Owners of large, sloping gardens want the lawn kept short without laying a boundary wire and without ruts or torn turf where the machine turns. We are a consumer garden brand and need an all-wheel-drive robotic lawn mower, made for us under contract. It must find its way under trees as well as in the open, and stop when it meets an obstacle or is lifted. It needs an emergency stop that anyone can find. The owner must be able to change the cutting height without reaching underneath, and change worn blades with a screwdriver.

It lives outdoors all season and is hosed down. It charges on our existing dock, which gives 32 V at 4 A through two pads 29 mm apart, which touch 144 to 149 mm above the lawn. Our battery platform is 21.6 V.

The maker moulds and assembles appliances. Its tools may have three side slides at most, and its line works by hand.

| Need | Target or limit |
|---|---|
| Volume | 30,000 a year |
| Factory price | 600 euros at most |
| Size, wheels straight | 750 x 530 x 330 mm at most |
| Mass with battery | 24 kg at most |
| Slope | 35 degrees |
| Travel speed | 0.5 m/s or more |
| Roots and edging | 40 mm high, blades raised |
| Turning on the spot | within a circle of 1.3 m |
| Cutting width | 200 mm or more |
| Cutting height | 25 to 60 mm or wider |
| Run time | 1.6 h at a mean of 90 W |
| Water and dust | IP66 |
| Safety | IEC 60335-2-107; blades stop within 2 s |

The designer's answer:

**What the slope asks of the wheels**

I start with the hill. At the limit of 24 kg, a 35 degree slope pulls back with 24 x 9.81 x sin 35 = 135 N. Geared hub motors keep gears and seals in one bought unit. Two rear ones of 5.5 N m on a 102 mm tyre radius give 108 N, which alone is too little. Two front ones of 3.5 N m on 83 mm add 84 N. The 192 N together leave each motor at 70 % of its rating. The tyres also need a grip of tan 35 = 0.70, so I give them moulded lugs in TPE over glass-filled PP rims. At 57 and 70 rpm both axles run at 0.61 m/s.

**Turning without tearing turf**

Skid steering is cheapest, but it drags all four tyres sideways at every turn. Castors in front cannot pull uphill. I steer each front wheel by its own motor. To turn about the middle of the rear axle, with a wheelbase of 408 mm and kingpins 195 mm off centre, the front wheels stand at atan(408/195) = 64 degrees in opposite senses. A tie rod cannot do that, so there is none, and each wheel gets 90 degrees each way.

The kingpin stands within 0.5 mm of the tyre's middle, so drive pull hardly steers it. Scrubbing takes about 0.8 x 52 N x 20 mm = 0.8 N m. A 2.2 N m gearmotor through 17 and 42 teeth gives 5.4 N m at 102 degrees/s, and the rest is for ruts. The worst side load is the mower sliding against a kerb with one front wheel: 21.3 x 9.81 x sin 35 = 120 N at the ground. With bearings 17 mm apart, the lower one carries 120 x 216/17 = 1,525 N, well inside the 5,000 N static rating of a 6004.

The pod above the wheel has its floor at 193 mm. The front tyre is 166 mm high; one as big as the 204 mm rear tyre would hit that floor.

**Keeping four wheels on the ground**

The rear arms swing about pins that lie lengthwise, so drive pull has no lever on them. The price is that a tyre's foot moves about 11 mm sideways at 6 degrees. In front, such a short arm would tilt the kingpin, so I use a long leading arm, 273 mm from pivot to kingpin. The tyre's 42 N pull acts 136 mm below the pivot, and with about 4.7 N/mm at the wheel it turns the arm by 0.9 degrees. That uses 4.5 mm of the wheel's 15 mm of upward travel; an arm of 140 mm with the same rate would use 8.7 mm.

For the rear struts I let one wheel take half the mower's weight, doubled for shock: 209 N. The strut then sees 209 x 135.5/57 = 497 N, say 500 N. A cast bridge across the lid takes this at 57 MPa; A380 yields at about 160 MPa.

**Cutting**

One disc about midway between the axles follows the ground best. Two small discs would need two motors and two seals. I choose 240 mm across the tips; 200 mm would meet the brief but needs a fifth more passes. Six swinging blades of hardened 420 steel, 0.7 mm thick, give way to a stone where a rigid bar would not. At 2,500 rpm each 3 g blade pulls on its screw with about 20 N. Heavy grass at 0.4 N m takes 105 W from a 130 W motor. An aluminium flange with 18 fins gives its heat to the air under the deck.

A stepper with a Tr8x2 screw sets the height. Lifting 60 N takes about 0.05 N m, and the thread holds without current. The deck only rests on the screw's yoke, so it can rise 10 mm over a bump. It runs on two hardened rods in ball bushes. A sliding seal would drag on that float; a rubber bellows closes the opening instead.

A skid plate turns freely under the disc, and the shield's skirt ends 10 mm below the blades, except at its mouth in front. A comb in front and guards between the wheels keep feet and fingers away.

**Keeping water out**

The main and charger boards, the computer and the radio sit in one tub and lid of flame-retardant PC-ABS. They close on a 3 mm foam cord in a 2.1 mm groove, with 16 screws. The visible skin over it need not seal. The tub's side and front holes use exactly the three slides allowed.

The pack is eighteen cells, six in series: 21.6 V x 7.5 Ah = 162 Wh, against 90 x 1.6 = 144 Wh needed. It drops out below, behind four screws. A charger board behind the dock contacts works from the dock alone, so a flat pack still wakes.

For guidance I put a satellite antenna high at the rear under plain plastic. A stereo camera and two side cameras take over under trees.

**What the price decides**

At 30,000 a year, moulds and dies pay. The price decides how many there are. The rear arm is symmetrical about its middle plane, so one die serves both sides. One pivot bracket serves four places. The steering arm, side guard and guard hanger each fit left and right. The skin is ASA coloured through, which stands sun without paint. Arms and brackets are A380 castings, the steering gears are sintered, and the blades and skid plate are stamped.

**Leads, assembly and service**

A lead flexing beside a steered tyre could be caught by it, so the front motor's current passes a slip ring in the hollow kingpin. Fixed leads run down the pod's leg and through grommets into the tub. Rear motors and cameras plug into sealed sockets outside. The blade motor's lead has a loop for 60 mm of travel.

The pods are built first. Sensors, bellows, lift, deck and boards go into the open tub, and the front arms are plugged in before the lid closes. Nose, skin, battery, rear arms, wheels, bumper, comb and blades follow. A driver reaches the blade screws through three holes in the skid plate. A front arm can be unplugged only with skin and lid off, and the rear axle nuts need an offset nutrunner. I accept both.

**Check against the brief**

- Volume: moulds, dies and stampings suit 30,000 a year, about 120 each working day, but the hand line's time per mower has to be worked out. No tool has more than three slides.
- Price: not costed. Parts, tools and labour have to be added up against the 600 euros, brakes included. Shared castings and unpainted skins serve it.
- Size: met, 661 x 475 x 296 mm, the height at the stop button. Turned for a spot turn, the front tyres stand about 560 mm wide.
- Mass: met, 21.3 kg, which leaves 2.7 kg for brakes and longer buffers.
- Slope: met for drive force, 192 N against 120 N at the actual mass. Grip is to be tested.
- Speed: met, 0.61 m/s.
- Roots of 40 mm: to be tested. Standing, the front motor hubs clear 41 mm, but with the front arms up against their buffers the comb's tips sink from 52 to about 35 mm. That takes 2 x (52 + 15 x 4.7) = 245 N on the front wheels, or 245/(1 + 0.8 x 136/273) = 175 N while they pull at full grip. On the level they carry 104 N, so it takes a bounce. If the comb strikes then, its teeth must be shortened or the buffers made to stop the arms sooner.
- Turning circle: met, 1.13 m at the bumper's corners, and just under 1.3 m if the buffers take all 89 mm. Turf wear is to be tested.
- Cutting width and height: met, 240 mm and 20 to 70 mm.
- Run time: the pack is large enough when new; the 90 W mean is to be tested, brakes included, and the reserve for ageing worked out.
- IP66 and guidance under trees: to be tested.
- Safety and stopping at an obstacle: missed. The wheels have no brake without current, and the bumper cannot take full speed. The safety standard's tests follow when both are cured. The blades should stop in about 1.5 s by electrical braking, also to be tested.
- Dock and battery voltage: met as drawn, with a 21.6 V pack and contacts 29 mm apart, open from 144 to 149 mm. Whether the dock's pads still reach them behind a longer bumper, and at every height the springs may give, must be checked.
- Emergency stop, height setting and blade change: provided, by a red button on top, the lift motor and the holes in the skid plate.
- Lift sensing: each arm has a sensor, but a hanging rear wheel moves its magnet only about 1 mm, so the switching point is to be tested.

Weak spots remain. The bumper has 8 mm of travel, enough from 0.25 m/s (0.67 J) but not from full speed (about 4 J), so the cameras must slow the mower near obstacles. A dirty camera can miss a child, so the buffers must take the 4 J alone, with no more force than now; their stroke has to be worked out within the 89 mm of length left. With a dead battery the wheels have no brake. On a slope the mower would roll away, so all four hub motors need spring-applied brakes that hold without current, for 35 degrees take every tyre's grip; their price, mass, power and ways through the slip rings have to be worked out. The charger runs hot at 4 A in summer air, so a thermistor must be added beside its converter to lower the current from 80 °C on, which will lengthen charging. A stump that catches the lowered skid plate meets the tyres' full grip, about 0.8 x 209 = 167 N. It acts 176 mm below the upper deck bushes, which stand 35 mm above the lower ones, so each lower bush takes 167 x 176/35/2 = 420 N. That is above its 274 N rolling rating and its 392 N static one, so the bushes must stand further apart or be larger, and the shock must then be tested.

The model below has neither the brakes nor the longer buffers yet, nor the charger's thermistor and the stronger deck guide. I hold its release for all four.

design.py (build123d, millimetres) builds the pieces and their assembly, and ends with product, the parts list, where each made piece names the folder of its shop programs. Part 1 of 5:

FILE: design.py
"""All-wheel-drive robotic lawn mower with steered front wheels. x forward, y left, z up, origin on the ground under the rear axle."""
import math
from functools import cache

from build123d import *

# An outline is a list of corners (u, v, radius); both() completes the half on the left.


def both(half):
    return half + [(p[0], -p[1], *p[2:]) for p in half[::-1] if p[1]]


def pairs(*spots):
    return [(p[0], s * p[1], *p[2:]) for p in spots for s in (1, -1)]


def oblong(u0, u1, v0, v1, r=0):
    return [(u0, v0, r), (u1, v0, r), (u1, v1, r), (u0, v1, r)]


def circled(radius, count, start=0, about=(0, 0)):
    turns = [math.radians(start + 360 * k / count) for k in range(count)]
    return [(about[0] + radius * math.cos(t), about[1] + radius * math.sin(t)) for t in turns]


# Thread-forming screws: diameter -> pilot, clearance hole, boss
PILOT, CLEAR, BOSS = {2.9: 2.3, 3.5: 2.8, 4.2: 3.35}, {2.9: 3.2, 3.5: 3.9, 4.2: 4.6}, {2.9: 6.4, 3.5: 7.4, 4.2: 8.8}
CAST_PILOT = 2.5  # for a screw of 2.9 in aluminium
DRAFT, CORE_DRAFT, CAST_DRAFT = 1, 0.6, 2
MAGNET_SEAT = 6.2  # for a disc magnet 6 x 3, glued in

# Axes
WHEELBASE, KINGPIN_Y, STEER_RANGE, CAP_ANGLE = 408, 195, 90, 45
REAR = dict(radius=102, lug=6, lugs=14, width=67, face=226, ring=88, eye=56, arm=77, motor=50, length=55, neck=16, shoulder=80, seat=12, rpm=57)
FRONT = dict(radius=83, lug=3, lugs=14, width=45, face=218, ring=72, eye=46, arm=63, motor=42, length=35, neck=16, shoulder=68, seat=5.5, rpm=70)
WEB, WEB_T, RIM_SCREW_R, CAP_TOP, BADGE_D = -15, 3, 28, 6.5, 26  # along the axle, from the tyre's outer face
AXLE_D, AXLE_FLATS, AXLE_SEAT, AXLE_NUT_H = 12, 10, (12.2, 10.1), 14.4  # the lock nuts are tightened to 25 N m
REAR_LEAD_Y = REAR["face"] + WEB - REAR["shoulder"] + 4  # the lead leaves the axle's side, so that its plug need not pass arm and nut
REAR_PIVOT, REAR_SWING = (-16, 57, REAR["radius"]), 6
FRONT_PIVOT, FRONT_BUMP, FRONT_DROOP = (135, 112, 136), 3.1, 2.3  # a long arm, which the tyre's full pull turns by 1 degree
HUB_R, HUB_L, PIN_D, EAR_T, BRACKET_DROP, BRACKET_T, BRACKET_SCREWS = 9, 34, 8, 5, 16, 4, pairs((-31, 5.5), (31, 5.5))
STRUT_X, STRUT_TOP, STRUT_FOOT_Y, EYE_W, EYE_GAP = -46, (106, 214), 114, 12, 12.6
STRUT_L = math.hypot(STRUT_TOP[0] - STRUT_FOOT_Y, STRUT_TOP[1] - REAR["radius"])
STRUT_LEAN = math.degrees(math.atan2(STRUT_FOOT_Y - STRUT_TOP[0], STRUT_TOP[1] - REAR["radius"]))
STRUT_STROKE, STRUT_SEAT = 6, 15
REAR_SPRING = dict(outer=38, wire=4, fitted=57, free=64, coils=6)
FRONT_SPRING, FRONT_SPRING_AT = dict(outer=26, wire=2.5, fitted=63, free=75, coils=6), (345, 112)
REBOUND_SPRING, REBOUND_AT, REBOUND_RING = dict(outer=15, wire=1.7, fitted=29, free=37.5, coils=6), (284, 112), (25, 16)  # it carries a hanging arm
MAGNET_POST, LIFT_MAGNET_SIZE, REAR_WEB = (13.6, 22), (10, 5), 2  # the post stays clear of the tub when the buffer is fully squeezed
TAIL_BOSS, TAIL_SEAT_D = (13.8, 10), 10.4  # a boss on the rear arm holds its lift magnet right under the sensor

# Sealed chassis: tub and lid
WALL, FLOOR, WING_FLOOR, SPLIT, FLANGE, FLANGE_T, LID_TOP, DOME_TOP = 3, 118, 152, 167, 6, 4.4, 232, 252
HULL = both([(-97, 72, 26), (66, 72, 14), (130, 165, 18), (298, 165, 18), (333, 72, 10), (440, 72, 14)])
KEEL = both([(-97, 72, 26), (150, 72, 10), (168, 88, 12), (244, 88, 12), (260, 72, 10), (440, 72, 14)])
TAIL_FLANGE, TAIL_GUARD_SCREWS = both([(-111, 78.5, 28), (-70, 78.5, 4)]), pairs((-105, 16))
CHIN_WALL, CHIN = 452, both([(424, 72, 0), (493, 72, 22), (511, 55, 10)])
LID_SCREWS = pairs((-105, 36), (-5, 81), (52, 81), (92, 125), (175, 174), (262, 174), (315, 145), (449, 58))
LID_PINS, LID_PIN_D = pairs((200, 173.5)), 4
SEAL_D, SEAL_OUT, GROOVE_W, GROOVE_DEEP = 3, 1.5, 3.7, 2.1
BAY, BAY_FOOT, BAY_ROOF, BAY_SCREWS = oblong(-73, 53, -39, 39, 5), 91, 153, pairs((-62, 47), (40, 47))
SOCKET_HALF, SOCKET_FLOOR, CONTACT_AT, CONTACT_Y = 47, 138, (482, 22), 14.5
LINER, LINER_FLOOR, LINER_T, LINER_SCREWS = both([(466, 39, 3), (502, 39, 2), (514, 47.5, 0)]), 144, 2.2, pairs((459.3, 34))
TOWER_TOP = 182
BAY_SPIGOT, BAY_LIP, HATCH_GAP, BATTERY_PAD = (0.3, 2.3), (-5.2, -3.1), 2.2, oblong(-10, 40, -20, 20, 2)
SMALL_HOLE, LARGE_HOLE, POD_HOLE = 10, 14, 18  # for grommets and sockets
MOTOR_LEAD, POD_LEAD, CAMERA_LEAD, CHARGE_LEAD, SENSOR_LEAD = 4.5, 3.2, 3, 2.2, 2
POD_WAYS, CHARGE_WAYS = ((-2.2, MOTOR_LEAD), (2.7, POD_LEAD)), ((1.5, CHARGE_LEAD), (-1.5, CHARGE_LEAD))  # offset and size of each lead in a grommet
REAR_SOCKET, POD_GROMMET, CHARGE_GROMMET, NOSE_SOCKET, WING_SOCKETS, BAY_SOCKET = (34, 140), (312, 139), 150, 203, pairs((269, 148)), (-40, 0)
DOME, ANTENNA_AT, ANTENNA_Z, ANTENNA_SCREW_R, ANTENNA_DOME = oblong(92, 290, -80, 80, 22), (36, 0), 256, 33, (88, 281)
MAIN_BOARD = both([(-84, 60, 6), (27, 60, 2), (27, 47, 3), (41, 47, 3), (41, 60, 2), (80, 60, 6)])  # notched for the rear motors' leads
MAIN_BOARD_Z, MAIN_BOARD_SCREWS, BOARD_T, BOARD_HOLE, BATTERY_LEAD_HOLE = 166, pairs((-70, 35), (-22, 35), (34, 35)), 1.6, 3.2, 12
MAIN_BOARD_REST = 71  # ribs under the front motors' sockets
SOCKETS = {"battery": (-72, 0), "battery data": (-72, 14), "blade": (-46, -52.5), "antenna": (-12, 21), "panel": (10, 21), "charge": (-76, 48),
           "computer": (66, -4), "speaker": (66, 10), "home": (75, 7), "lift": (75, -6)}
SOCKET_PAIRS = {"rear": (4, 53), "front": (61, 53), "pod": (57, 15), "wheel lift": (66, 21), "tail lift": (20, 53), "bumper": (75, 21)}  # on the left
CHARGER_BOARD, CHARGER_SCREWS, CHARGER_SOCKETS = oblong(-38, 38, -20, 20, 3), pairs((-33, 15), (33, 15)), {"dock": (-32, 0), "main": (32, 0)}
CHARGER_PLACE, CHARGER_Z = Pos(413, 0) * Rot(0, 0, 90), 139
COMPUTER_AT, COMPUTER_Z, COMPUTER_HOLES = (338, 0), 133, pairs((-45, 38), (45, 38))
CAMERA_SOCKETS, HOST_SOCKETS, COMPUTER_SOCKET_H = [(42, 20), (42, -20), (42, 0)], pairs((-44.5, 14)), 8
RADIO_AT, SPEAKER_AT, MODULE_Z, MODULE_PITCH, VENT_AT = (160, -115), (160, 115), 164, 62, (106, 96)
BUMPER_MAGNETS, BUMPER_SENSORS = pairs((410, 45)), pairs((412.8, 45))  # a push takes the magnets away from their switches
LIFT_SENSORS, TAIL_SENSORS, TAIL_MAGNETS, SENSOR_REACH = pairs((251, 109)), pairs((-25, 63)), pairs((-25, 68)), 11

# Skin: rows of the spine are x, crown, half width, fall at the edge
SKIN = 2.8
SPINE_ROWS = [(-50, 290, 92, 8), (90, 293.5, 92, 13), (240, 283, 86, 13), (390, 261, 80, 14), (530, 237.5, 73, 25)]
SPINE = both([(-37, 0, 300), (-34, 56, 32), (45, 88, 200), (130, 93, 600), (300, 81, 1500), (493, 77, 36), (522, 54, 20), (524, 0, 400)])
TRIM_FOOT, TRIM_END, TRIM_TAIL = both([(-68, 0, 300), (-63, 66, 40), (45, 105, 220), (420, 83, 0)]), 364, -65.6
DECK = both([(-76, 0, 300), (-70, 70, 42), (45, 107, 220), (420, 83, 0)])
DECK_Z, DECK_KNEE, DECK_FALL, TAIL_FALL, ARC_END = 270, 70, 0.118, 0.25, 28
SHELL = both([(-115, 0, 500), (-109, 90, 50), (-40, 108, 300), (58, 126, 12), (110, 235, 0), (303, 235, 0), (365, 86, 0)])
SHELL_HEM = [(-130, 241, 0), (-16, 240, 24), (8, 160, 6), (59, 160, 6), (73, 234, 4), (99, 222, 3), (128, 127, 12), (297, 127, 12), (321, 194, 18),
             (375, 216, 0)]
SHELL_WINDOW = both([(-11, 48, 16), (84, 52, 6), (84, 84, 6), (297, 84, 6), (297, 57, 6), (400, 57, 0)])
FACET, FACET_FALL = (69, 105, 270), (0.15, 0.38)  # a point of the side cover's top, and its fall along x and y
FLANK, FLANK_LEAN, CREASE_R, COVER_T = (139, 219, 141), (0.05, 0.135), 14, 2.4  # a point of its side, and its lean along x and z
COVER_PLAN = [(68, 100, 0), (126, 235, 0), (305, 235, 0), (367, 86, 0)]
COVER_HEM = [(30, 300, 0), (30, 224, 0), (111, 223, 0), (137, 138, 14), (295, 138, 14), (319, 195, 18), (380, 214, 0), (380, 300, 0)]
COVER_SCREWS = [(137, 198), (160, 162), (284, 161), (299, 186)]
SIDE_LENS, SIDE_GLASS_Y, PAD_T = (243, 188), 201, 2.2
SIDE_CAMERA_SCREWS = [(SIDE_LENS[0] + u, SIDE_LENS[1] - 5) for u in (22, -22)]
SIDE_GLASS = [(231, 197, 3), (255, 193.5, 3), (254, 179, 3), (232, 183, 3)]
SPINE_SCREWS, TRIM_SCREWS = pairs((-22, 38), (72, 66), (312, 66)), pairs((-31, 20), (56, 81), (326, 74))
WING_SCREWS, TAIL_SCREWS, BROW_SCREWS, BROW_Z = pairs((150, 177), (284, 177)), pairs((-24, 86)), pairs((470, 61)), 222
BRIDGE_SCREWS, BRIDGE_T = pairs((STRUT_X, 18), (STRUT_X, 55)), 4

# Control panel
PANEL, PANEL_TOP, PANEL_FALL, PANEL_FOOT = both([(102, 54, 44), (284, 50, 36)]), 288.7, 0.1, DOME_TOP + 1.4
WELL, WELL_FLOOR, KEY_X, KEY_PITCH, KEY = oblong(168, 233, -39, 39, 6), 270, 181, 24, (12, 18)
DISPLAY, WINDOW_T = oblong(194, 229, -31, 31, 1), 1.2
STOP, STOP_TOP, STOP_FLOOR, STOP_TRAVEL = both([(109, 0, 60), (114, 36, 24), (149, 46, 4)]), 296, 273, 4
STOP_POSTS, STOP_POST_FOOT, CHIMNEY_TOP = pairs((135, 25)), 262, 289  # long, greased guides, so that it also slides when struck at one end
STOP_MAGNET, STOP_MAGNET_Z = (130, 0), 267.5
STOP_SPRING = dict(outer=13.5, wire=0.9, fitted=20.5, free=27, coils=6)
DRAINS, DRAIN_W = [(142, 42, STOP_FLOOR - 0.5, 282), (224, 38, WELL_FLOOR + 0.9, 275.2)], 4  # slots out of the two wells: x, y, sill, top
RAIN_STUDS, RAIN_STUD_HOLE = pairs((262, 6)), 3.1
PANEL_BOARD = both([(118, 18, 3), (150, 18, 3), (150, 35, 3), (254, 35, 3), (254, 14, 3), (270, 14, 3)])
PANEL_BOARD_Z, PANEL_BOARD_SCREWS = 258, pairs((159, 29), (245, 29))
PANEL_SCREWS, PANEL_SOCKET, DISPLAY_SOCKET = pairs((122, 32), (262, 27)), (160, 0), (208, 0)

# Nose and bumper
CHEEK = [(440, 207, 0), (462, 207, 12), (476, 176, 10), (484, SPLIT - 1, 0), (440, SPLIT - 1, 0)]
NOSE, NOSE_LEAN, NOSE_SCREWS = both([(447, 73, 0), (495, 73, 22), (515, 55, 12)]), 3.5, pairs((484, 58))
BEZEL, BEZEL_X, BEZEL_FLOOR = [(46, 228, 8), (62, 205, 6), (43, 181, 8), (-43, 181, 8), (-62, 205, 6), (-46, 228, 8)], 521, 514
LENS_Y, LENS_Z, LAMP_Z = 33, 214, 192
CAMERA_X, CAMERA_FOOT, CAMERA_SCREWS, CAMERA_EARS = (476, 503), 185, pairs((488, 28)), [(49, 205), (-49, 205)]
BUMPER_FRONT = [(548, 0, 2000), (545, 124, 200), (537, 168, 200), (521, 219, 5)]
BUMPER = both(BUMPER_FRONT + [(507, 220, 4), (511.5, 165, 100), (518.5, 100, 100), (519, 0, 2000)])
BUMPER_TOP = [(0, 134, 0), (113, 134, 4), (124, 144, 4), (168, 141, 60), (225, 130, 0)]
BUMPER_HEM, BUMPER_EDGE, BUMPER_CHIN = [(0, 90, 0), (160, 90, 80), (225, 101, 0)], 126, 0.7
BUMPER_SEAM, BUMPER_JOINT, BUMPER_SCREWS = 103, 114, pairs((530.5, 20), (530, 90), (524, 158))
# The switches open after 2 mm; buffers take the last 5 mm and stop the mower with 250 N from 0.25 m/s, to which the cameras slow it near an obstacle
BUMPER_TRAVEL, BUMPER_FREE, BUMPER_BUFFER = 8, 3, (13, 18)
SLIDE_Y, SLIDE_HALF, SLIDE_PLAY, SLIDE_END, SLIDE_POST, SLIDE_LOW = 45, 11, 0.8, 404, 430, 98
BUMPER_SPRING = dict(outer=10, wire=0.8, fitted=28, free=38, coils=8)
COMB_PITCH, COMB_TIP, COMB_SCREWS = 32, 52, pairs((400, 20), (428, 20), (420, 63))

# Side guards, in their own frame: x along, y outward
GUARD_AT, GUARD_TURN, GUARD_DEEP, HANGER_T = (210, 220), -2.8, 14, 3
GUARD_SCREWS, GUARD_WALL, HANGER_SCREWS = [(-58, 74), (-58, 98), (58, 74), (58, 98)], -14, [(-22, -65), (22, -65), (0, -84)]
FIN_AT, FIN_SCREWS = (317, 123), [(-8, -7), (8, -7)]

# Steering pods
POD = [(469, 83, 16), (457, 160, 150), (432, 231, 16), (360, 230, 14), (366, 158, 300), (382, 84, 16)]
POD_LID = [(464, 94, 11), (453, 163, 2), (440, 171, 2), (424, 220, 10), (368, 221, 6), (372, 158, 300), (385, 94, 10)]
POD_FOOT, POD_SEAM, POD_TOP, POD_LID_H, LEG_Y, LEG_FOOT = 193, 229, 247, 4.5, 108, 116
SEAM = [(60, 200, 0), (107, 200, 1), (109, 217, 3), (121, POD_SEAM, 3), (250, POD_SEAM, 0)]
TRAY = [(125, 94.3, 0), (335, 94.3, 30), (362, 85.3, 20), (396, 86, 0), (396, 106, 0), (374, 106, 0), (353, 131, 18), (300, 129.7, 4), (125, 129.7, 0)]
# The middle lines of the arm's walls and ribs: where its pockets begin along the inner wall and along the outer one
TRAY_TRUSS, TRAY_INNER, TRAY_OUTER = [(142.2, 142.2), (152, 185), (218, 185), (218, 251), (270, 251), (284, 284), (326, 298)], 96.5, 127.7
TRAY_DRAINS = [(160, 119), (185, 105), (218, 119), (236, 103), (268, 120), (304, 104), (362, 97)]
LEG_HOLE, LEG_HOLE_TURN, LEG_HOLE_D, LEG_WEEP = (377.5, 95, 144), 12, 12, (420, 95)
HOOD_SCREWS, HOOD_SEAT, HOOD_WALL = [(376.5, 214), (440, 174), (378, 174), (386.5, 116), (448, 116)], 225, 2.2
UPSTAND, UPSTAND_H, GASKET_T, GASKET_GAP = (2.4, 3.8), 4.5, 2.5, 1.8  # insets of the rim that stands inside the hood and carries the gasket
UPSTAND_LINE = [SEAM[0], (92, SEAM[0][1], 12), *SEAM[3:]]  # the rim slopes past the seam's step, as a gusset between pod and leg
MODULE, GEAR_TEETH, PINION_TEETH, GEAR_Z, GEAR_W, BACKLASH = 1.25, 42, 17, 222.5, 8, 0.24
KINGPIN_AT, PINION_AT = (WHEELBASE, KINGPIN_Y), (WHEELBASE, KINGPIN_Y - MODULE * (GEAR_TEETH + PINION_TEETH) / 2)
GEARMOTOR_LUGS, GEARMOTOR_SEAT, GEARMOTOR_PILOT = [(x, y) for x in (-23, 23) for y in (-28, 2)], 208, (12, 195.2, 197.8)
JOURNAL_D, BEARING_SEAT_D = 20.005, 41.98  # k5 and N7
KINGPIN_D, KINGPIN_BORE, KINGPIN_FLATS, KINGPIN_TOP, KINGPIN_SCREW_R, STOP_PIN_R = 20, 12.5, 18, 235, 13.8, 28
BEARING_D, BEARING_W, BEARING_Z, ARM_TOP, SEAL_Z = 42, 12, (193, 210), 188, 188.7  # bearing 6004
POD_BOARD, POD_BOARD_Z, POD_BOARD_SCREWS = both([(9, 9, 8), (-12, 9, 2), (-12, 27, 4), (14, 23, 6), (29, 16, 4)]), 236, pairs((9, 19))
POD_SOCKETS, ANGLE_MAGNET = pairs((-8, 17.6)), (30, 3)  # of the pod's lead and the steering motor's

# Cutting deck, drawn at the highest cut
DECK_X, CUT, CUT_RANGE, FLOAT, TIP_R, BLADE_R, BLADES = 208, 70, 50, 10, 120, 94, 6
BLADE = (35, 18, 0.7)
SHIELD_R, SHIELD_Z, SKIRT_DROP, SHIELD_MOUTH, SHIELD_SCREW_R = 132, 94, 10, 100, 60  # the skirt ends below the blades, but for its mouth in front
CUP_FOOT, CUP_TOP, CUP_D, MOTOR_SCREW_R, MOTOR_HUB_R, MOTOR_FLANGE_R, MOTOR_FINS = 101.4, 212, 76, 18, 25.8, 64, 18
DISC_Z, DISC_SCREW_R, SKID_Z, SKID_SEAT, SKID_SCREW_R, SKID_T = 85, 15, 60, 72, 19, 2
COLLAR_R, COLLAR_TOP, CLAMP_FOOT, CLAMP_H, CLAMP_SCREWS = 55, 130, 131.4, 5, circled(63, 8, 22.5)
ROD_D, ROD_CHAMFER, ROD_FOOT, GUIDE_ROD_L, YOKE_ROD_L, ROD_SLOT = 8, 0.5, 122, 146, 126, 0.5
GUIDE_RODS, YOKE_ROD, SLEEVE_Z, YOKE_SLEEVE, ROD_LEAD_IN = pairs((DECK_X, 67)), (139, 0), (189, 248), (189, 233), 2.4
BALL_BUSH_D, BALL_BUSH_L, CUP_PAD = 15, 24, (152, 164)  # linear ball bush LM8UU; the cup rests on the yoke between these
LIFT_AT, LIFT_PLATE, LIFT_SCREWS, STEPPER_HOLES, YOKE_Z = (108, 0), 146, pairs((-13, 31), (13, 31)), pairs((-15.5, 15.5), (15.5, 15.5)), 208
LEAD, HOME_MAGNET = 2, (LIFT_AT[0], 24)
MOTOR_SEAL, MOTOR_SEAL_GROOVE = (44, 2), (21.7, 24.4, 1.5)  # O-ring, and the radii and depth of its groove


# ---------------------------------------------------------------- Shapes that the pieces are built from

def contour(points, inset=0.0, z=0.0):
    """The closed outline through the corners, moved inward by inset."""
    if sum(a[0] * b[1] - b[0] * a[1] for a, b in zip(points, points[1:] + points[:1])) < 0:
        points = points[::-1]
    spots, corners = [Vector(p[0], p[1], z) for p in points], []
    for k, p in enumerate(spots):
        a, b = (p - spots[k - 1]).normalized(), (spots[(k + 1) % len(spots)] - p).normalized()
        turn = math.atan2(a.cross(b).Z, a.dot(b))
        p += Vector(-a.Y - b.Y, a.X + b.X) * (inset / (1 + a.dot(b)))
        if len(points[k]) < 3 or not points[k][2]:
            corners.append([p])
            continue
        r = max(points[k][2] - math.copysign(1, turn) * inset, 0.3)
        run = r * math.tan(abs(turn) / 2)
        corners.append([p - a * run, p + (b - a).normalized() * (r / math.cos(turn / 2) - r), p + b * run])
    edges = []
    for here, there in zip(corners, corners[1:] + corners[:1]):
        edges += [Edge.make_three_point_arc(*here)] if len(here) > 1 else []
        edges.append(Edge.make_line(here[-1], there[0]))
    return edges


def skinned(*levels):
    """The solid between outlines of the same corners: planes between lines, cones between arcs."""
    faces = [Face(Wire(levels[0])), Face(Wire(levels[-1]))]
    for low, high in zip(levels, levels[1:]):
        for a, b in zip(low, high):
            if a.geom_type == GeomType.LINE and (a % 0).cross(b % 0).length < 1e-9:
                faces.append(Face(Wire.make_polygon([a @ 0, a @ 1, b @ 1, b @ 0])))
            elif (a.geom_type == GeomType.CIRCLE and (a.arc_center - b.arc_center).cross(a.normal()).length < 1e-6
                  and (a % 0 - b % 0).length + (a % 1 - b % 1).length < 1e-6):
                faces.append(Face.revolve(Edge.make_line(a @ 0, b @ 0), math.degrees(a.length / a.radius), Axis(a.arc_center, a.normal())))
            else:
                faces.append(Face.make_surface_from_curves(a, b))
    return Solid(Shell(faces))


def slope(degrees):
    return math.tan(math.radians(degrees))


def drafted(points, z0, z1, draft=DRAFT, inset=0.0, size_at=None):
    """The outline extruded from z0 to z1, narrowing by the draft on the way; it has its size at z0, or at size_at."""
    start, way = z0 if size_at is None else size_at, math.copysign(slope(draft), (z1 - z0) * draft)
    return skinned(*[contour(points, inset + (z - start) * way, z) for z in (z0, z1)])


def along_x(points, x0, x1, draft=0, inset=0.0):
    """Likewise for an outline (y, z)."""
    return drafted(points, x0, x1, draft, inset).transform_shape(Plane.YZ.reverse_transform)


def along_y(points, y0, y1, draft=0, inset=0.0):
    """Likewise for an outline (x, z)."""
    return drafted(points, -y0, -y1, draft, inset).transform_shape(Plane.XZ.reverse_transform)


def rod(start, end, d, draft=0.0):
    """A cylinder, or with draft a cone that narrows toward its end."""
    way = Vector(end) - Vector(start)
    on = Plane(start, z_dir=way)
    return Solid.make_cone(d / 2, d / 2 - way.length * slope(draft), way.length, on) if draft else Solid.make_cylinder(d / 2, way.length, on)


def posts(spots, root, tip, d, draft=0.6):
    """Upright bosses, d across at the tip and wider at the root."""
    return [rod((x, y, tip), (x, y, root), d, -draft) for x, y, *_ in spots]


def bores(spots, z0, z1, d, draft=0.0):
    """Upright holes, d across at z0."""
    return [rod((x, y, z0), (x, y, z1), d, draft) for x, y, *_ in spots]


def pilots(spots, mouth, floor, d):
    """Moulded holes for thread-forming screws."""
    return bores(spots, mouth, floor, PILOT[d], CORE_DRAFT)


def ridged(points, low, parting, high, draft=DRAFT):
    """The outline at the parting, drafted up and down from it."""
    return skinned(*[contour(points, abs(z - parting) * slope(draft), z) for z in (low, parting, high)])


def spindles(spots, low, parting, high, d):
    """Upright bosses, drafted up and down from the parting."""
    ends = [(d / 2 - abs(z - parting) * slope(CORE_DRAFT), z) for z in (low, parting, high)]
    return [turned([(0, low), *ends, (0, high)], spot) for spot in spots]


def ring(points, z0, z1, outer, inner, draft=DRAFT):
    """A wall between two insets of an outline, thinner toward z1."""
    return drafted(points, z0, z1, draft, outer).cut(drafted(points, z0, z1, -draft, inner))


def turned(points, at=(0, 0)):
    """The section (r, z) revolved about an upright axis."""
    return Solid.revolve(Plane.XZ * Face(Wire(contour(points))), 360, Axis.Z).translate((at[0], at[1], 0))


def rib(a, b, root, tip, t=2.0, draft=0.6):
    """An upright rib from a to b, t thick at its tip."""
    way = (Vector(b) - Vector(a)).normalized()
    side = Vector(-way.Y, way.X) * (t / 2)
    return drafted([(p.X, p.Y) for p in (Vector(a) + side, Vector(b) + side, Vector(b) - side, Vector(a) - side)], tip, root, -draft)


def twins(*shapes):
    return [s for shape in shapes for s in (shape, shape.mirror(Plane.XZ))]


def handed(shape, side):
    return shape if side > 0 else shape.mirror(Plane.XZ)


def shifted(spots, by):
    return [(by[0] + p[0], by[1] + p[1], *p[2:]) for p in spots]


def over(line, z):
    """Closes a line of corners to an outline at the level z."""
    return line + [(line[-1][0], z, 0), (line[0][0], z, 0)]


def across(half):
    """A line (y, z) from its left half, which starts in the middle."""
    return [(-p[0], *p[1:]) for p in half[:0:-1]] + half[1:]


def cut(*shapes):
    add([s for shape in shapes for s in (shape if isinstance(shape, list) else [shape])], mode=Mode.SUBTRACT)


def join(*shapes):
    add([s for shape in shapes for s in (shape if isinstance(shape, list) else [shape])])


def trim(shape):
    add(shape, mode=Mode.INTERSECT)


def cored(blank, *tools):
    """The piece that is left of a moulded blank by its side cores and its machining."""
    with BuildPart() as piece:
        add(blank)
        for group in tools:
            cut(*(group.values() if isinstance(group, dict) else [group]))
    return piece.part


def shank(start, way, width, length):
    """The square body of a slide."""
    body = drafted(oblong(-width / 2, width / 2, -width / 2, width / 2), 0, length, -DRAFT)
    return body.transform_shape(Plane(start, x_dir=(0, 0, 1), z_dir=way).reverse_transform)


def keyed(d, flats, z0, z1, sides=2):
    """A round with one or two flats, across x."""
    return rod((0, 0, z0), (0, 0, z1), d) & drafted(oblong(-flats / 2 if sides == 2 else -d, flats / 2 if sides == 2 else flats - d / 2, -d, d), z0, z1, 0)


def coil(spring):
    with BuildPart() as tube:
        with BuildSketch():
            Circle(spring["outer"] / 2)
            Circle(spring["outer"] / 2 - spring["wire"], mode=Mode.SUBTRACT)
        extrude(amount=spring["fitted"])
    return tube.part


# ---------------------------------------------------------------- Skin

def spine_row(x):
    weights = [math.prod((x - b[0]) / (a[0] - b[0]) for b in SPINE_ROWS if b is not a) for a in SPINE_ROWS]
    return [sum(w * row[k] for w, row in zip(weights, SPINE_ROWS)) for k in (1, 2, 3)]


def spine_z(x, y, wall=0.0):
    crown, half, fall = spine_row(x)
    t = abs(y) / half
    return crown - fall * (0.6 * t**2 + 0.4 * t**6) - wall * math.hypot(1, fall / half * (1.2 * t + 2.4 * t**5))


@cache
def under_spine(wall):
    """All that lies more than wall beneath the spine's crowned face."""
    xs = [SPINE_ROWS[0][0] + (SPINE_ROWS[-1][0] - SPINE_ROWS[0][0]) * k / 16 for k in range(17)]
    grid = [[(x, y, spine_z(x, y, wall)) for y in (spine_row(x)[1] * (1.1 + wall / 200) * j / 9 for j in range(-9, 10))] for x in xs]
    return Solid.extrude(Face.make_surface_from_array_of_points(grid, tol=0.02, max_deg=5), (0, 0, -150))


def deck_z(x):
    return DECK_Z - DECK_FALL * max(x - DECK_KNEE, 0)


def under_deck(wall):
    return along_y(over([(x, deck_z(x) - wall) for x in (-200, DECK_KNEE, 450)], 50), -300, 300)


def facet_z(x, y):
    return FACET[2] - FACET_FALL[0] * (x - FACET[0]) - FACET_FALL[1] * (abs(y) - FACET[1])


def flank_y(x, z):
    return FLANK[1] - FLANK_LEAN[0] * (x - FLANK[0]) - FLANK_LEAN[1] * (z - FLANK[2])


def crease(x):
    z = facet_z(x, flank_y(x, 0)) / (1 - FACET_FALL[1] * FLANK_LEAN[1])
    return Vector(x, flank_y(x, z), z)


@cache
def wing(wall):
    """All that lies more than wall beneath the left side cover's two facets, and on past the middle."""
    a, b = crease(-140), crease(460)
    section = [(-300, facet_z(a.X, 0) + 300 * FACET_FALL[1]), (a.Y, a.Z, CREASE_R), (flank_y(a.X, 20), 20), (-300, 20)]
    return Solid.extrude(Plane.YZ * Face(Wire(contour(section, wall, a.X))), b - a)


def panel_z(x):
    return PANEL_TOP - PANEL_FALL * (x - PANEL[0][0])


def under_panel(wall):
    return along_y(over([(x, panel_z(x) - wall) for x in (40, 360)], 200), -120, 120)


def funnel(wall):
    """The dished surround of the control panel."""
    (x0, y0, r0), (x1, y1, r1) = PANEL[:2]
    wide = both([(x0 - 22, y0 + 32, r0 + 22), (x1 + 54, y1 + 26, r1 + 28)])
    tilt = Pos(x0, 0, PANEL_TOP - wall) * Rot(0, math.degrees(math.atan(PANEL_FALL)), 0) * Pos(-x0, 0, 0)
    return tilt * skinned(contour(PANEL, 2, -0.4), contour(wide, 0, 12))


def make_spine_cover():
    seats = [(x, y, deck_z(x) + 1) for x, y in SPINE_SCREWS] + [(x, y, BROW_Z) for x, y in BROW_SCREWS]
    with BuildPart() as room:
        add(under_spine(SKIN))
        cut(funnel(SKIN), [b for x, y, z in seats for b in posts([(x, y)], 300, z, BOSS[3.5])])
    with BuildPart() as cover:
        add(drafted(SPINE, 200, 300, size_at=275))
        trim(under_spine(0))
        cut(funnel(0))
        cut(room.part)
        cut(drafted(PANEL, 300, 255, inset=-1))
        cut([b for x, y, z in seats for b in pilots([(x, y)], z, spine_z(x, y, SKIN), 3.5)])
    return cover.part


@cache
def trim_band():
    """The band that falls from the spine's edge to the shell, round the tail from one front end to the other."""
    edge, foot = Wire(contour(SPINE, -0.7)), Wire(contour(TRIM_FOOT))
    start, end = (edge.param_at_point(edge.closest_points(Vertex(TRIM_END, s * 80, 0))[0]) for s in (1, -1))
    rails, count = [[] for _ in range(5)], 80
    for k in range(count + 1):
        at = (start + (end - start) % 1 * k / count) % 1
        top, out = edge @ at, (edge % at).cross(Vector(0, 0, 1))
        run = (foot.closest_points(Edge.make_line(top, top + out * 60))[0] - top).length
        high, low = spine_z(top.X, top.Y), deck_z((top + out * run).X)
        ledge, sunk = min(2.4, run / 2), 3
        fall = (run - ledge) / (high - 0.8 - low)
        inner = SKIN * math.hypot(1, fall)
        section = [(0, high), (ledge, high - 0.8), (run + fall * sunk, low - sunk), (run + fall * sunk - inner, low - sunk), (-0.05, high - 4.2)]
        for rail, (u, z) in zip(rails, section):
            rail.append(top + out * u + Vector(0, 0, z))
    curves = [Edge.make_spline(rail, parameters=list(range(count + 1))) for rail in rails]
    faces = [Face.make_surface_from_curves(a, b) for a, b in zip(curves, curves[1:] + curves[:1])]
    return Solid(Shell(faces + [Face(Wire.make_polygon([rail[k] for rail in rails])) for k in (0, -1)]))


def make_trim():
    edge = Wire(contour(SPINE, -2.7))
    with BuildPart() as band:
        add(trim_band())
        cut(along_y([(TRIM_END - 3, 220), (TRIM_END - 4, 238), (TRIM_END - 30, 270), (400, 270), (400, 220)], -120, 120))
        cut(under_deck(0), drafted(oblong(-90, TRIM_TAIL, -60, 60), DECK_Z + 3, DECK_Z - 1))
        for x, y in TRIM_SCREWS:
            end, foot = edge.closest_points(Vertex(x, y, 0))[0], deck_z(x) + 1
            top = spine_z(end.X, end.Y) - 4
            join(posts([(x, y)], 300, foot, BOSS[2.9])[0].fuse(rib((x, y), (end.X, end.Y), 300, top - 5, 2.4)) & under_spine(0).translate((0, 0, -4.1)))
            cut(pilots([(x, y)], foot, spine_z(x, y) - 6, 2.9))
    return band.part


def make_tail_light():
    """A red arc of clear plastic; there is no lamp behind it."""
    with BuildPart() as arc:
        add(drafted(DECK, DECK_Z, DECK_Z + 2, 12))
        cut(drafted(TRIM_FOOT, DECK_Z, DECK_Z + 2.4, -2, -0.2))
        cut([ring(DECK, DECK_Z + 2.1, DECK_Z + 1.6, k, k + 0.8, 10) & along_y(oblong(-90, -50, 260, 280), -120, 120) for k in (1.6, 3.5)])
        trim(drafted(oblong(-100, ARC_END, -120, 120), DECK_Z, DECK_Z + 3, 10))
    return arc.part


def make_tail_guard():
    """Stands on the lid's flange, over its two rear screws."""
    foot = SPLIT + WALL

    def body(wall):
        return skinned(*[contour(TAIL_FLANGE, inset, z) for inset, z in ((wall, foot), (wall + 0.15, foot + 8 - 0.6 * wall), (15, foot + 24 - 1.5 * wall))])

    with BuildPart() as room:
        add(body(2.2))
        cut([drafted(oblong(x - 9, x + 3.4, y - 3.4, y + 3.4, 3.2), foot, foot + 20, -CORE_DRAFT) for x, y in TAIL_GUARD_SCREWS])
    with BuildPart() as guard:
        add(body(0))
        cut(room.part)
        cut(drafted(HULL, SPLIT, LID_TOP, inset=-0.3), pilots(TAIL_GUARD_SCREWS, foot, foot + 9.5, 3.5))
    return guard.part


def shell_body(wall):
    """The shell's outside, or with wall its inside."""
    with BuildPart() as body:
        add(drafted(SHELL, 110 - wall, 280, inset=wall, size_at=260))
        trim(skinned(*[contour(DECK, (z - DECK_Z + 1.05 * wall) / TAIL_FALL, z) for z in (DECK_Z + 1, 210)],
                     contour(DECK, (205 - DECK_Z + wall) / TAIL_FALL, 100)))
        trim(under_deck(wall))
        trim(wing(COVER_T + 0.1 + wall))
        trim(wing(COVER_T + 0.1 + wall).mirror(Plane.XZ))
    return body.part


@cache
def body_shell_blank():
    with BuildPart() as room:
        add(shell_body(SKIN))
        cut(posts(WING_SCREWS, 260, SPLIT + WALL, 9.5), posts(TAIL_SCREWS, 280, LID_TOP + BRIDGE_T, BOSS[3.5]))
        cut(twins(*[drafted(oblong(x - 6, x + 6, cover_seat(x, z) - PAD_T + 0.08, 240), z - 6, 262, -0.55) for x, z in COVER_SCREWS]))
    with BuildPart() as shell:
        add(shell_body(0))
        cut(room.part)
        cut(along_y(over(SHELL_HEM, 90), -250, 250), drafted(SHELL_WINDOW, 280, 205), drafted(oblong(355, 380, -73, 73), 200, LID_TOP + 0.6))
        cut(twins(drafted([(118, 116, 10), (290, 108, 10), (268, 160, 10), (140, 160, 10)], 270, 195)))
        for spots, d in ((SPINE_SCREWS, 3.5), (TRIM_SCREWS, 2.9)):  # level pads for the screws of spine and trim
            join([b for x, y in spots for b in bores([(x, y)], deck_z(x) - SKIN - 0.7, deck_z(x) + 1, BOSS[d] + 1)])
            cut([b for x, y in spots for b in bores([(x, y)], deck_z(x) - 5, deck_z(x) + 2, CLEAR[d], -CORE_DRAFT)])
        cut(bores(WING_SCREWS, SPLIT + WALL + 11, 280, 5.2, -0.6), pilots(WING_SCREWS, SPLIT + WALL, SPLIT + WALL + 11, 3.5),
            pilots(TAIL_SCREWS, LID_TOP + BRIDGE_T, DECK_Z - 6, 3.5))
    return shell.part


def cover_seat(x, z):
    """Where a side cover's boss ends, in its pocket of the shell."""
    return flank_y(x, z) - 10


def body_shell_cores():
    x, z = SIDE_LENS
    left = [along_y(oblong(u - 3.7, u + 3.7, w - 3.7, 250, 3.5), cover_seat(u, w), 260, -DRAFT).fuse(rod((u, cover_seat(u, w) - 3, w), (u, 230, w), CLEAR[2.9]))
            for u, w in COVER_SCREWS]
    left.append(along_y(oblong(x - 41, x + 33, z - 30, z + 12, 6), 185, 260, -DRAFT))
    return {"+Y": left, "-Y": [s.mirror(Plane.XZ) for s in left]}


def make_body_shell():
    return cored(body_shell_blank(), body_shell_cores())


def scoop(wall):
    """The dish in the side cover that lets the camera look out."""
    mouth = [(225, 201, 5), (260, 197, 5), (258, 170, 5), (218, 173, 5)]
    return skinned(contour(SIDE_GLASS, -1 - wall / 2, wall - SIDE_GLASS_Y), contour(mouth, -wall / 2, wall - 212)).transform_shape(Plane.XZ.reverse_transform)


def flank_hollow():
    """The shallow field round the dish, deepest at its lower front corner."""
    x, z = 269, 164
    floor = Plane((x, flank_y(x, z) - 1.1, z), x_dir=(1, -FLANK_LEAN[0] - 0.012, 0), z_dir=(-FLANK_LEAN[0] - 0.012, -1, 0.03 - FLANK_LEAN[1]))
    return drafted([(-100, 4), (0, 0, 8), (12, 44), (-100, 44)], 0, -2, -60).transform_shape(floor.reverse_transform)


def make_side_cover(side=1):
    bosses = [(x, cover_seat(x, z), z) for x, z in COVER_SCREWS] + [(x, SIDE_GLASS_Y - 8.5, z) for x, z in SIDE_CAMERA_SCREWS]
    with BuildPart() as room:
        add(wing(COVER_T))
        cut(scoop(COVER_T), [rod(p, (p[0], 230, p[2]), BOSS[2.9], -0.6) for p in bosses])
    with BuildPart() as cover:
        add(wing(0))
        trim(drafted(COVER_PLAN, 100, 290, 0))
        trim(along_y(COVER_HEM, 60, 250, 0.6))
        cut(drafted(TRIM_FOOT, 200, 290, 0, -0.4), scoop(0), flank_hollow())
        cut(room.part)
        cut(along_y(SIDE_GLASS, 205, 190, DRAFT, -0.3), [rod(p, (p[0], p[1] + 8.5, p[2]), PILOT[2.9], CORE_DRAFT) for p in bosses])
    return handed(cover.part, side)


def make_side_cover_left():
    return make_side_cover(1)


def make_side_cover_right():
    return make_side_cover(-1)


# ---------------------------------------------------------------- Control panel

def well(wall):
    return skinned(contour(WELL, -wall, WELL_FLOOR - wall), contour(oblong(151, 250, -50, 50, 9), -wall, WELL_FLOOR + 22 - wall))


def key_outlines():
    return [oblong(KEY_X - KEY[0] / 2, KEY_X + KEY[0] / 2, k * KEY_PITCH - KEY[1] / 2, k * KEY_PITCH + KEY[1] / 2, 2.5) for k in (-1, 0, 1)]


@cache
def control_panel_blank():
    t, board, x = 2.5, PANEL_BOARD_Z + BOARD_T, RAIN_STUDS[0][0]
    with BuildPart() as room:
        add(drafted(PANEL, PANEL_FOOT, 295, inset=t))
        trim(under_panel(t))
        cut(well(t), drafted(STOP, 295, STOP_FLOOR - t, inset=-2.2, size_at=STOP_FLOOR))
        cut(posts(PANEL_BOARD_SCREWS, 295, board, BOSS[2.9]), posts(STOP_POSTS, 272, STOP_POST_FOOT, 10), posts([STOP_MAGNET], 272, board + 2.1, 14))
        cut(twins(*[rib((u, y + 2.5), (u, 60), 295, sill - 1.6, DRAIN_W + 3) for u, y, sill, _ in DRAINS]))
        cut(drafted(oblong(x - 9, x + 9, -15, 15, 8), 280, panel_z(x) - 4))
    with BuildPart() as panel:
        add(drafted(PANEL, PANEL_FOOT, 295))
        trim(under_panel(0))
        cut(room.part)
        join([b for u, v in PANEL_SCREWS for b in posts([(u, v)], min(panel_z(u) - 1.2, STOP_FLOOR - 1), DOME_TOP, BOSS[3.5])])
        cut(well(0), drafted(STOP, 295, STOP_FLOOR, inset=-0.6, size_at=STOP_FLOOR),
            drafted(oblong(x - 7.5, x + 7.5, -13.5, 13.5, 7), 280, panel_z(x) - 1.6, 10, size_at=panel_z(x)))
        cut([drafted(o, WELL_FLOOR + 1, WELL_FLOOR - 4, inset=-0.4) for o in key_outlines() + [DISPLAY]])
        # The button's posts go down through chimneys that end under its roof, above the well's lowest rim, so that their bores stay dry
        join(posts(STOP_POSTS, STOP_FLOOR, CHIMNEY_TOP, 10.2), posts([STOP_MAGNET], STOP_FLOOR, CHIMNEY_TOP, 14))
        cut(bores(STOP_POSTS, CHIMNEY_TOP, STOP_POST_FOOT, 6.95, CORE_DRAFT), bores([STOP_MAGNET], CHIMNEY_TOP, board + 3.6, 10.8, CORE_DRAFT),
            bores(RAIN_STUDS, panel_z(x), 260, 3.15, CORE_DRAFT))
        cut(pilots(PANEL_BOARD_SCREWS[:2], board, WELL_FLOOR + 7.5, 2.9), pilots(PANEL_BOARD_SCREWS[2:], board, WELL_FLOOR + 1.5, 2.9),
            pilots(PANEL_SCREWS, DOME_TOP, STOP_FLOOR - 3, 3.5))
    return panel.part


def control_panel_cores():
    left = [along_y(oblong(x - DRAIN_W / 2, x + DRAIN_W / 2, sill, top, 1.5), y, 120, -0.5) for x, y, sill, top in DRAINS]
    return {"+Y": left, "-Y": [s.mirror(Plane.XZ) for s in left]}


def make_control_panel():
    return cored(control_panel_blank(), control_panel_cores())


GASKET_SHEET = 2
PANEL_GASKET = [both([(PANEL[0][0] + k, PANEL[0][1] - k, PANEL[0][2] - k), (PANEL[1][0] - k, PANEL[1][1] - k, PANEL[1][2] - k)]) for k in (-0.5, 3.5)]


def make_panel_gasket():
    with BuildPart() as gasket:
        with BuildSketch(Plane.XY.offset(DOME_TOP)):
            add(Face(Wire(contour(PANEL_GASKET[0])), [Wire(contour(PANEL_GASKET[1]))]))
        extrude(amount=GASKET_SHEET)
    return gasket.part


def make_display_window():
    with BuildPart() as window:
        add(drafted(WELL, WELL_FLOOR, WELL_FLOOR + WINDOW_T, 3, 0.3))
        cut([drafted(o, WELL_FLOOR, WELL_FLOOR + WINDOW_T, -3, -0.3) for o in key_outlines()])
    return window.part

def make_keypad():
    top, board = WELL_FLOOR - 2.5, PANEL_BOARD_Z + BOARD_T
    mat = oblong(KEY_X - 11, KEY_X + 11, -37.5, 37.5, 3)
    with BuildPart() as pad:
        add(drafted(mat, top - 1.2, top, 3))
        join([drafted(o, top, WELL_FLOOR + WINDOW_T + 0.6, 3) for o in key_outlines()])
        cut([ring(o, top - 1.2, top - 0.85, -2, 0, 10) for o in key_outlines()])  # the web that each key hangs on
        join([rib((KEY_X - 8, y), (KEY_X + 8, y), top - 1.2, board, 1.4) for y in (-KEY_PITCH / 2, KEY_PITCH / 2)])
        join(posts([(KEY_X, k * KEY_PITCH) for k in (-1, 0, 1)], top - 1.2, board + 5.3, 4))
    return pad.part


def make_stop_button():
    foot, roof = STOP_FLOOR + STOP_TRAVEL, STOP_TOP - 2.5
    crown = both([(116, 0, 50), (120, 30, 19), (146, 38, 4)])
    with BuildPart() as button:
        add(skinned(contour(STOP, 0, foot), contour(STOP, 0.2, STOP_TOP - 7), contour(crown, 0, STOP_TOP)))
        cut(skinned(contour(STOP, 2.2, foot), contour(STOP, 2.4, STOP_TOP - 8), contour(crown, 1, roof)))
        join(posts(STOP_POSTS, roof, STOP_POST_FOOT, 6), posts([STOP_MAGNET], roof, STOP_MAGNET_Z, 9))
        cut(pilots(STOP_POSTS, STOP_POST_FOOT, STOP_POST_FOOT + 23, 2.9), bores([STOP_MAGNET], STOP_MAGNET_Z, STOP_MAGNET_Z + 3, MAGNET_SEAT),
            bores([STOP_MAGNET], STOP_MAGNET_Z, roof, 4.6, CORE_DRAFT))
    return button.part


def make_stop_spring():
    return coil(STOP_SPRING)


# ---------------------------------------------------------------- Nose

def nose_body(wall):
    top = [(x + NOSE_LEAN * (x > 500), y, r) for x, y, r in NOSE]
    low, high = ([(p[0] - 10 * bool(wall) * (p[0] < 450), *p[1:]) for p in o] for o in (NOSE, top))
    return skinned(contour(low, wall, SPLIT + wall), contour(high, wall - 1.2, 245))


@cache
def nose_blank():
    with BuildPart() as nose:
        add(nose_body(0))
        cut(nose_body(SKIN))
        trim(under_spine(SKIN).translate((0, 0, -0.5)))
        cut(twins(along_y(CHEEK, 60, 80).cut(nose_body(0).translate((0, -0.8, 0)))))
        cut(drafted(oblong(430, 456, -68, 68, 3), SPLIT + 6, SPLIT))  # room for the lid's flange
        join(posts(BROW_SCREWS, SPLIT + 1, BROW_Z, 12.5), posts(CAMERA_SCREWS, SPLIT + 1, CAMERA_FOOT, 11.5))
        cut(bores(BROW_SCREWS, SPLIT, BROW_Z - SKIN, 9, 0.6), bores(CAMERA_SCREWS, SPLIT, CAMERA_FOOT - SKIN, 7.5, 0.6))
        cut(bores(BROW_SCREWS + NOSE_SCREWS, SPLIT, BROW_Z, CLEAR[3.5]), bores(CAMERA_SCREWS, SPLIT, CAMERA_FOOT, 3.4))
    return nose.part


def nose_cores():
    return {"+X": [along_x(BEZEL, 494, 560, -DRAFT, 0.2)]}


def make_nose():
    return cored(nose_blank(), nose_cores())


CAMERA_GLASS = [(42, 223, 6), (54, 203, 1.5), (-54, 203, 1.5), (-42, 223, 6)]
LAMP_PANEL = [(52, 200, 1.5), (40, 186, 5), (-40, 186, 5), (-52, 200, 1.5)]
LENS_HOOD = shifted([(7.5, 7.8, 1.5), (14, -8, 1.5), (-9.5, -8, 1.5), (-16, 1.5, 1.5), (-10.5, 7.8, 1.5)], (LENS_Y, LENS_Z))
LAMP = oblong(-38, 38, LAMP_Z - 2.5, LAMP_Z + 2.5, 2)


def make_camera_bezel():
    back = CAMERA_X[1]
    with BuildPart() as bezel:
        add(skinned(contour(BEZEL, 0.45, back), contour(BEZEL, 0.7, BEZEL_X - 1), contour(BEZEL, 1.6, BEZEL_X)).transform_shape(Plane.YZ.reverse_transform))
        cut(along_x(BEZEL, back, BEZEL_FLOOR - 2.4, DRAFT, 2.9))
        cut(skinned(contour(BEZEL, 5, BEZEL_FLOOR + 2), contour(BEZEL, 3, BEZEL_X)).transform_shape(Plane.YZ.reverse_transform))
        cut([along_x(o, BEZEL_FLOOR, BEZEL_X, -3, 0.6) for o in (CAMERA_GLASS, LAMP_PANEL)])
        cut(twins(along_x(LENS_HOOD, BEZEL_FLOOR, BEZEL_FLOOR - 1, 20)))
        join([rod((back, y, z), (BEZEL_FLOOR - 2, y, z), BOSS[2.9], -0.6) for y, z in CAMERA_EARS])
        cut([rod((back, y, LENS_Z), (BEZEL_X, y, LENS_Z), 14.4, -DRAFT) for y in (LENS_Y, -LENS_Y)], along_x(LAMP, back, BEZEL_X, -DRAFT))
        cut([rod((back, y, z), (back + 8.5, y, z), PILOT[2.9], CORE_DRAFT) for y, z in CAMERA_EARS])
    return bezel.part


def make_camera_window():
    with BuildPart() as window:
        add(along_x(CAMERA_GLASS, BEZEL_FLOOR, BEZEL_FLOOR + 1.6, 3, 0.8))
    return window.part


def make_lamp_lens():
    with BuildPart() as lens:
        add(along_x(LAMP, BEZEL_FLOOR, BEZEL_FLOOR + 1.8, 20, -1.4))
        join(along_x(LAMP, BEZEL_FLOOR, BEZEL_FLOOR - 2, 3))
    return lens.part


CONTACT_T, CONTACT_R, CONTACT_L, CONTACT_H, CONTACT_FOOT, CONTACT_CORNER = 1, 2, 26, 11, 5, 4
CONTACT_BLADE = CONTACT_Y - CONTACT_AT[1] - CONTACT_T / 2


def make_charging_contact():
    """Stands on its foot, with the screw hole at the origin and the blade toward -y."""
    y = CONTACT_BLADE
    with BuildPart() as contact:
        add(along_x([(CONTACT_FOOT, 0), (y, 0, CONTACT_R + CONTACT_T), (y, CONTACT_H), (y + CONTACT_T, CONTACT_H), (y + CONTACT_T, CONTACT_T, CONTACT_R),
                     (CONTACT_FOOT, CONTACT_T)], -CONTACT_L / 2, CONTACT_L / 2))
        trim(along_y(oblong(-CONTACT_L / 2, CONTACT_L / 2, -5, CONTACT_H, CONTACT_CORNER), -20, 20))  # lead-in for the dock's tongue
        Hole(CLEAR[2.9] / 2)
    return contact.part


def make_charging_socket():
    """Lines the opening under the nose, and covers the contacts' feet and wires."""
    top, low, (x, _), front = SPLIT - 0.2, LINER_FLOOR - LINER_T, CONTACT_AT, CHIN[2][0] - 0.6
    ramp = [(440, 0), (front - 7, 0), (front + 7, -7)]
    with BuildPart() as liner:
        add(drafted(LINER, SOCKET_FLOOR, top, CORE_DRAFT, -LINER_T - 0.3))
        trim(drafted(oblong(440, front, 0.3 - SOCKET_HALF, SOCKET_HALF - 0.3), SOCKET_FLOOR, top, CORE_DRAFT))
        cut(drafted(LINER, SOCKET_FLOOR, top, -CORE_DRAFT) & along_y(over(shifted(ramp, (0, LINER_FLOOR)), 180), -60, 60))
        cut(drafted(LINER, low, SOCKET_FLOOR, -CORE_DRAFT) & along_y(over(shifted(ramp, (-1.5, low)), 120), -60, 60),
            drafted(oblong(460, 470, -27, 27), low, SOCKET_FLOOR, -CORE_DRAFT))
        join([drafted(oblong(u - 3.8, LINER[0][0] - 1, v - 3.8, v + 3.8, 1), SOCKET_FLOOR, SOCKET_FLOOR + LINER_T) for u, v in LINER_SCREWS])
        cut(bores(LINER_SCREWS, SOCKET_FLOOR, low, CLEAR[2.9]),
            twins(drafted(oblong(x - CONTACT_L / 2 - 0.6, x + CONTACT_L / 2 + 0.6, CONTACT_Y - 1.2, CONTACT_Y + 1.2, 1), low, LINER_FLOOR, -DRAFT)))
    return liner.part


# ---------------------------------------------------------------- Bumper, comb and guards

BUMPER_FACE = both(BUMPER_FRONT[:-1] + [(517, 232, 0), (440, 232, 0)])


def bumper_body(wall):
    with BuildPart() as body:
        add(drafted(BUMPER, BUMPER_SEAM - wall, 150, inset=wall, size_at=BUMPER_SEAM))
        bevel = skinned(*[contour(BUMPER_FACE, z - BUMPER_EDGE + 1.41 * wall, z) for z in (BUMPER_EDGE - 8, 149)])
        trim(bevel.fuse(drafted(oblong(430, 570, -250, 250), 80, BUMPER_EDGE - 8, 0)))
        trim(along_x(over(across(BUMPER_TOP), 60), 480, 560, 0, wall))
    return body.part


@cache
def bumper_blank():
    with BuildPart() as room:
        add(bumper_body(SKIN))
        cut(posts(BUMPER_SCREWS, 150, BUMPER_JOINT, BOSS[3.5]))
    with BuildPart() as beam:
        add(bumper_body(0))
        cut(room.part)
        cut(twins(drafted(oblong(505, 525, SLIDE_Y - SLIDE_HALF - 1, SLIDE_Y + SLIDE_HALF + 1), 80, FLOOR + 0.3)))
        cut([b for spots, (y, top, r) in ((BUMPER_SCREWS[:4], BUMPER_TOP[0]), (BUMPER_SCREWS[4:], BUMPER_TOP[3]))
             for b in pilots(spots, BUMPER_JOINT, top - SKIN, 3.5)])
    return beam.part


def bumper_cores():
    z = BUMPER_EDGE - 5
    slots = [(152, 173)] + [(y, y + 2.4) for y in (146.5, 141.5, 136.5)]
    face = drafted(BUMPER, 100, 140, inset=1.3)
    return {"+X": twins(*[along_x([(a, z - 1.2), (b, z - 1.2), (b - 1.2, z + 1.2), (a - 1.2, z + 1.2)], 530, 600).cut(face) for a, b in slots])}


def make_bumper():
    return cored(bumper_blank(), bumper_cores())


SPRING_SEAT, BUMPER_SPRING_Z = SLIDE_POST + 1 + BUMPER_SPRING["fitted"], (SLIDE_LOW + FLOOR) / 2
BUFFER_SEAT = SLIDE_END - BUMPER_FREE - BUMPER_BUFFER[1]


def bumper_tray(wall):
    with BuildPart() as body:
        add(drafted(BUMPER, BUMPER_SEAM + wall, 85, inset=wall, size_at=BUMPER_SEAM))
        trim(skinned(*[contour(BUMPER_FACE, (BUMPER_SEAM - 2 - z) * BUMPER_CHIN + 1.2 * wall, z) for z in (BUMPER_SEAM + 6, 84)]))
        trim(along_x(over(across(BUMPER_HEM), 140), 480, 560, 0, wall))
    return body.part


def make_bumper_carrier():
    top, low, bar = FLOOR - 0.3, SLIDE_LOW + 0.3, (SLIDE_Y - SLIDE_HALF + WALL, SLIDE_Y + SLIDE_HALF - WALL, 1)
    with BuildPart() as slide:
        add(ridged(oblong(SLIDE_END, 521, SLIDE_Y - SLIDE_HALF, SLIDE_Y + SLIDE_HALF, 2), low, BUMPER_SEAM, top, CORE_DRAFT))
        # The window holds the spring at its fitted length, between a spigot and two shoulders; the comb's post rises in the slot behind it
        back, half = SPRING_SEAT - BUMPER_SPRING["fitted"], SLIDE_HALF - WALL
        window = both([(SLIDE_POST - 2.9, half), (back - 2.1, half), (back - 2.1, 3.3), (back, 3.3), (back, 5.5), (back + 3, half), (SPRING_SEAT, half, 1)])
        cut(ridged(shifted(window, (0, SLIDE_Y)), low, BUMPER_SPRING_Z, top, -CORE_DRAFT))
        join([ridged(oblong(SPRING_SEAT - 3, SPRING_SEAT + 1, SLIDE_Y - w, SLIDE_Y + w), BUMPER_SPRING_Z - h, BUMPER_SPRING_Z, BUMPER_SPRING_Z + h)
              for w, h in ((1, 3.8), (3.8, 1))])
        cut([drafted(oblong(x0, x1, *bar), top, low + WALL, 0.6) for x0, x1 in ((SLIDE_END + 13, SLIDE_POST - 6), (SPRING_SEAT + WALL, 488), (491, 518))])
        cut(drafted(oblong(SLIDE_END + 3, SLIDE_END + 10, *bar), low, top - 4.5, 0.6), bores(BUMPER_MAGNETS[:1], top, top - 3, MAGNET_SEAT))
    with BuildPart() as room:
        add(bumper_tray(SKIN))
        trim(drafted(oblong(480, 560, -200, 200), BUMPER_SEAM + 1, 85))
    with BuildPart() as carrier:
        add(bumper_tray(0))
        cut(room.part)
        join(twins(slide.part), posts(BUMPER_SCREWS, BUMPER_HEM[0][1] + 2, BUMPER_JOINT, 11.6))
        cut(bores(BUMPER_SCREWS, 85, BUMPER_JOINT - WALL, 7.9, 0.6), bores(BUMPER_SCREWS, 85, BUMPER_JOINT, CLEAR[3.5]))
    return carrier.part


def make_bumper_spring():
    return coil(BUMPER_SPRING)


def make_comb():
    low, guide = SLIDE_LOW - WALL, SLIDE_HALF + SLIDE_PLAY + 1.2
    with BuildPart() as comb:
        add(drafted(both([(392, 70, 5), (425, 70, 8), (432, 3 * COMB_PITCH + 5, 3), (466, 3 * COMB_PITCH + 5, 3)]), SLIDE_LOW, low))
        for y in (k * COMB_PITCH for k in range(-3, 4)):
            with BuildPart(mode=Mode.PRIVATE) as tooth:
                add(drafted(shifted(both([(434, 1.3), (460.5, 1.3), (460.5, 3.6), (463.2, 3.6)]), (0, y)), COMB_TIP, low, -CORE_DRAFT))
                trim(along_y([(430, low), (435, 74, 6), (445, COMB_TIP, 3), (458, COMB_TIP, 3), (465, 66), (466, low)], y - 6, y + 6))
            join(tooth.part)
        # Posts up to the tub, guides for the bumper's slides, ribs under them and the seats of its springs
        join(posts(COMB_SCREWS, SLIDE_LOW, FLOOR, 11.5))
        join(twins(*[rib((x0, y), (x1, y), SLIDE_LOW, FLOOR - 4, 2.4)
                     for y, x0, x1 in ((SLIDE_Y - guide, 396, 462), (SLIDE_Y + guide, 432, 462))]))
        join(twins(*[rib((396, SLIDE_Y + v), (462, SLIDE_Y + v), low, low - 5) for v in (-5, 3, 11)]))
        x, tip = SLIDE_POST - 0.9, FLOOR - 2
        pointed = along_y([(x - 3, low), (x + 3, low), (x + 3, tip - 4), (x + 0.6, tip), (x - 0.6, tip), (x - 3, tip - 4)], 0, 100)
        join(twins(rib((x, SLIDE_Y - 2.3), (x, SLIDE_Y + 2.3), SLIDE_LOW, tip, 3.4) & pointed))
        cut(bores(COMB_SCREWS, low, FLOOR - WALL, 7.6, 0.6), bores(COMB_SCREWS, low, FLOOR, CLEAR[3.5]))
    return comb.part


def guard_body(wall):
    rim = [(-83, 54, 16), (83, 54, 16), (104, 97, 20), (79, 126, 20), (-79, 126, 20), (-104, 97, 20)]
    face = [(-68, 65, 8), (68, 65, 8), (76, 92, 12), (70, 106, 8), (-70, 106, 8), (-76, 92, 12)]
    levels = [contour(rim, wall, 0), contour(rim, wall + 0.1, -3 + wall / 3), contour(rim, wall + 2.6, -5.6 + 0.8 * wall),
              contour(face, wall / 3 - 2.5, wall - GUARD_DEEP + 0.8), contour(face, wall / 3 + 1.5, wall - GUARD_DEEP)]
    return skinned(*levels).transform_shape(Plane.XZ.reverse_transform)


def make_side_guard():
    with BuildPart() as room:
        add(guard_body(WALL))
        cut([rod((x, GUARD_WALL, z), (x, 20, z), BOSS[3.5], -0.6) for x, z in GUARD_SCREWS])
    with BuildPart() as guard:
        add(guard_body(0))
        cut(room.part)
        join([rod((x, GUARD_WALL, z), (x, 0, z), BOSS[3.5], -0.6) for x, z in GUARD_SCREWS])
        cut([rod((x, GUARD_WALL, z), (x, GUARD_DEEP - 5, z), PILOT[3.5], CORE_DRAFT) for x, z in GUARD_SCREWS])
    return guard.part
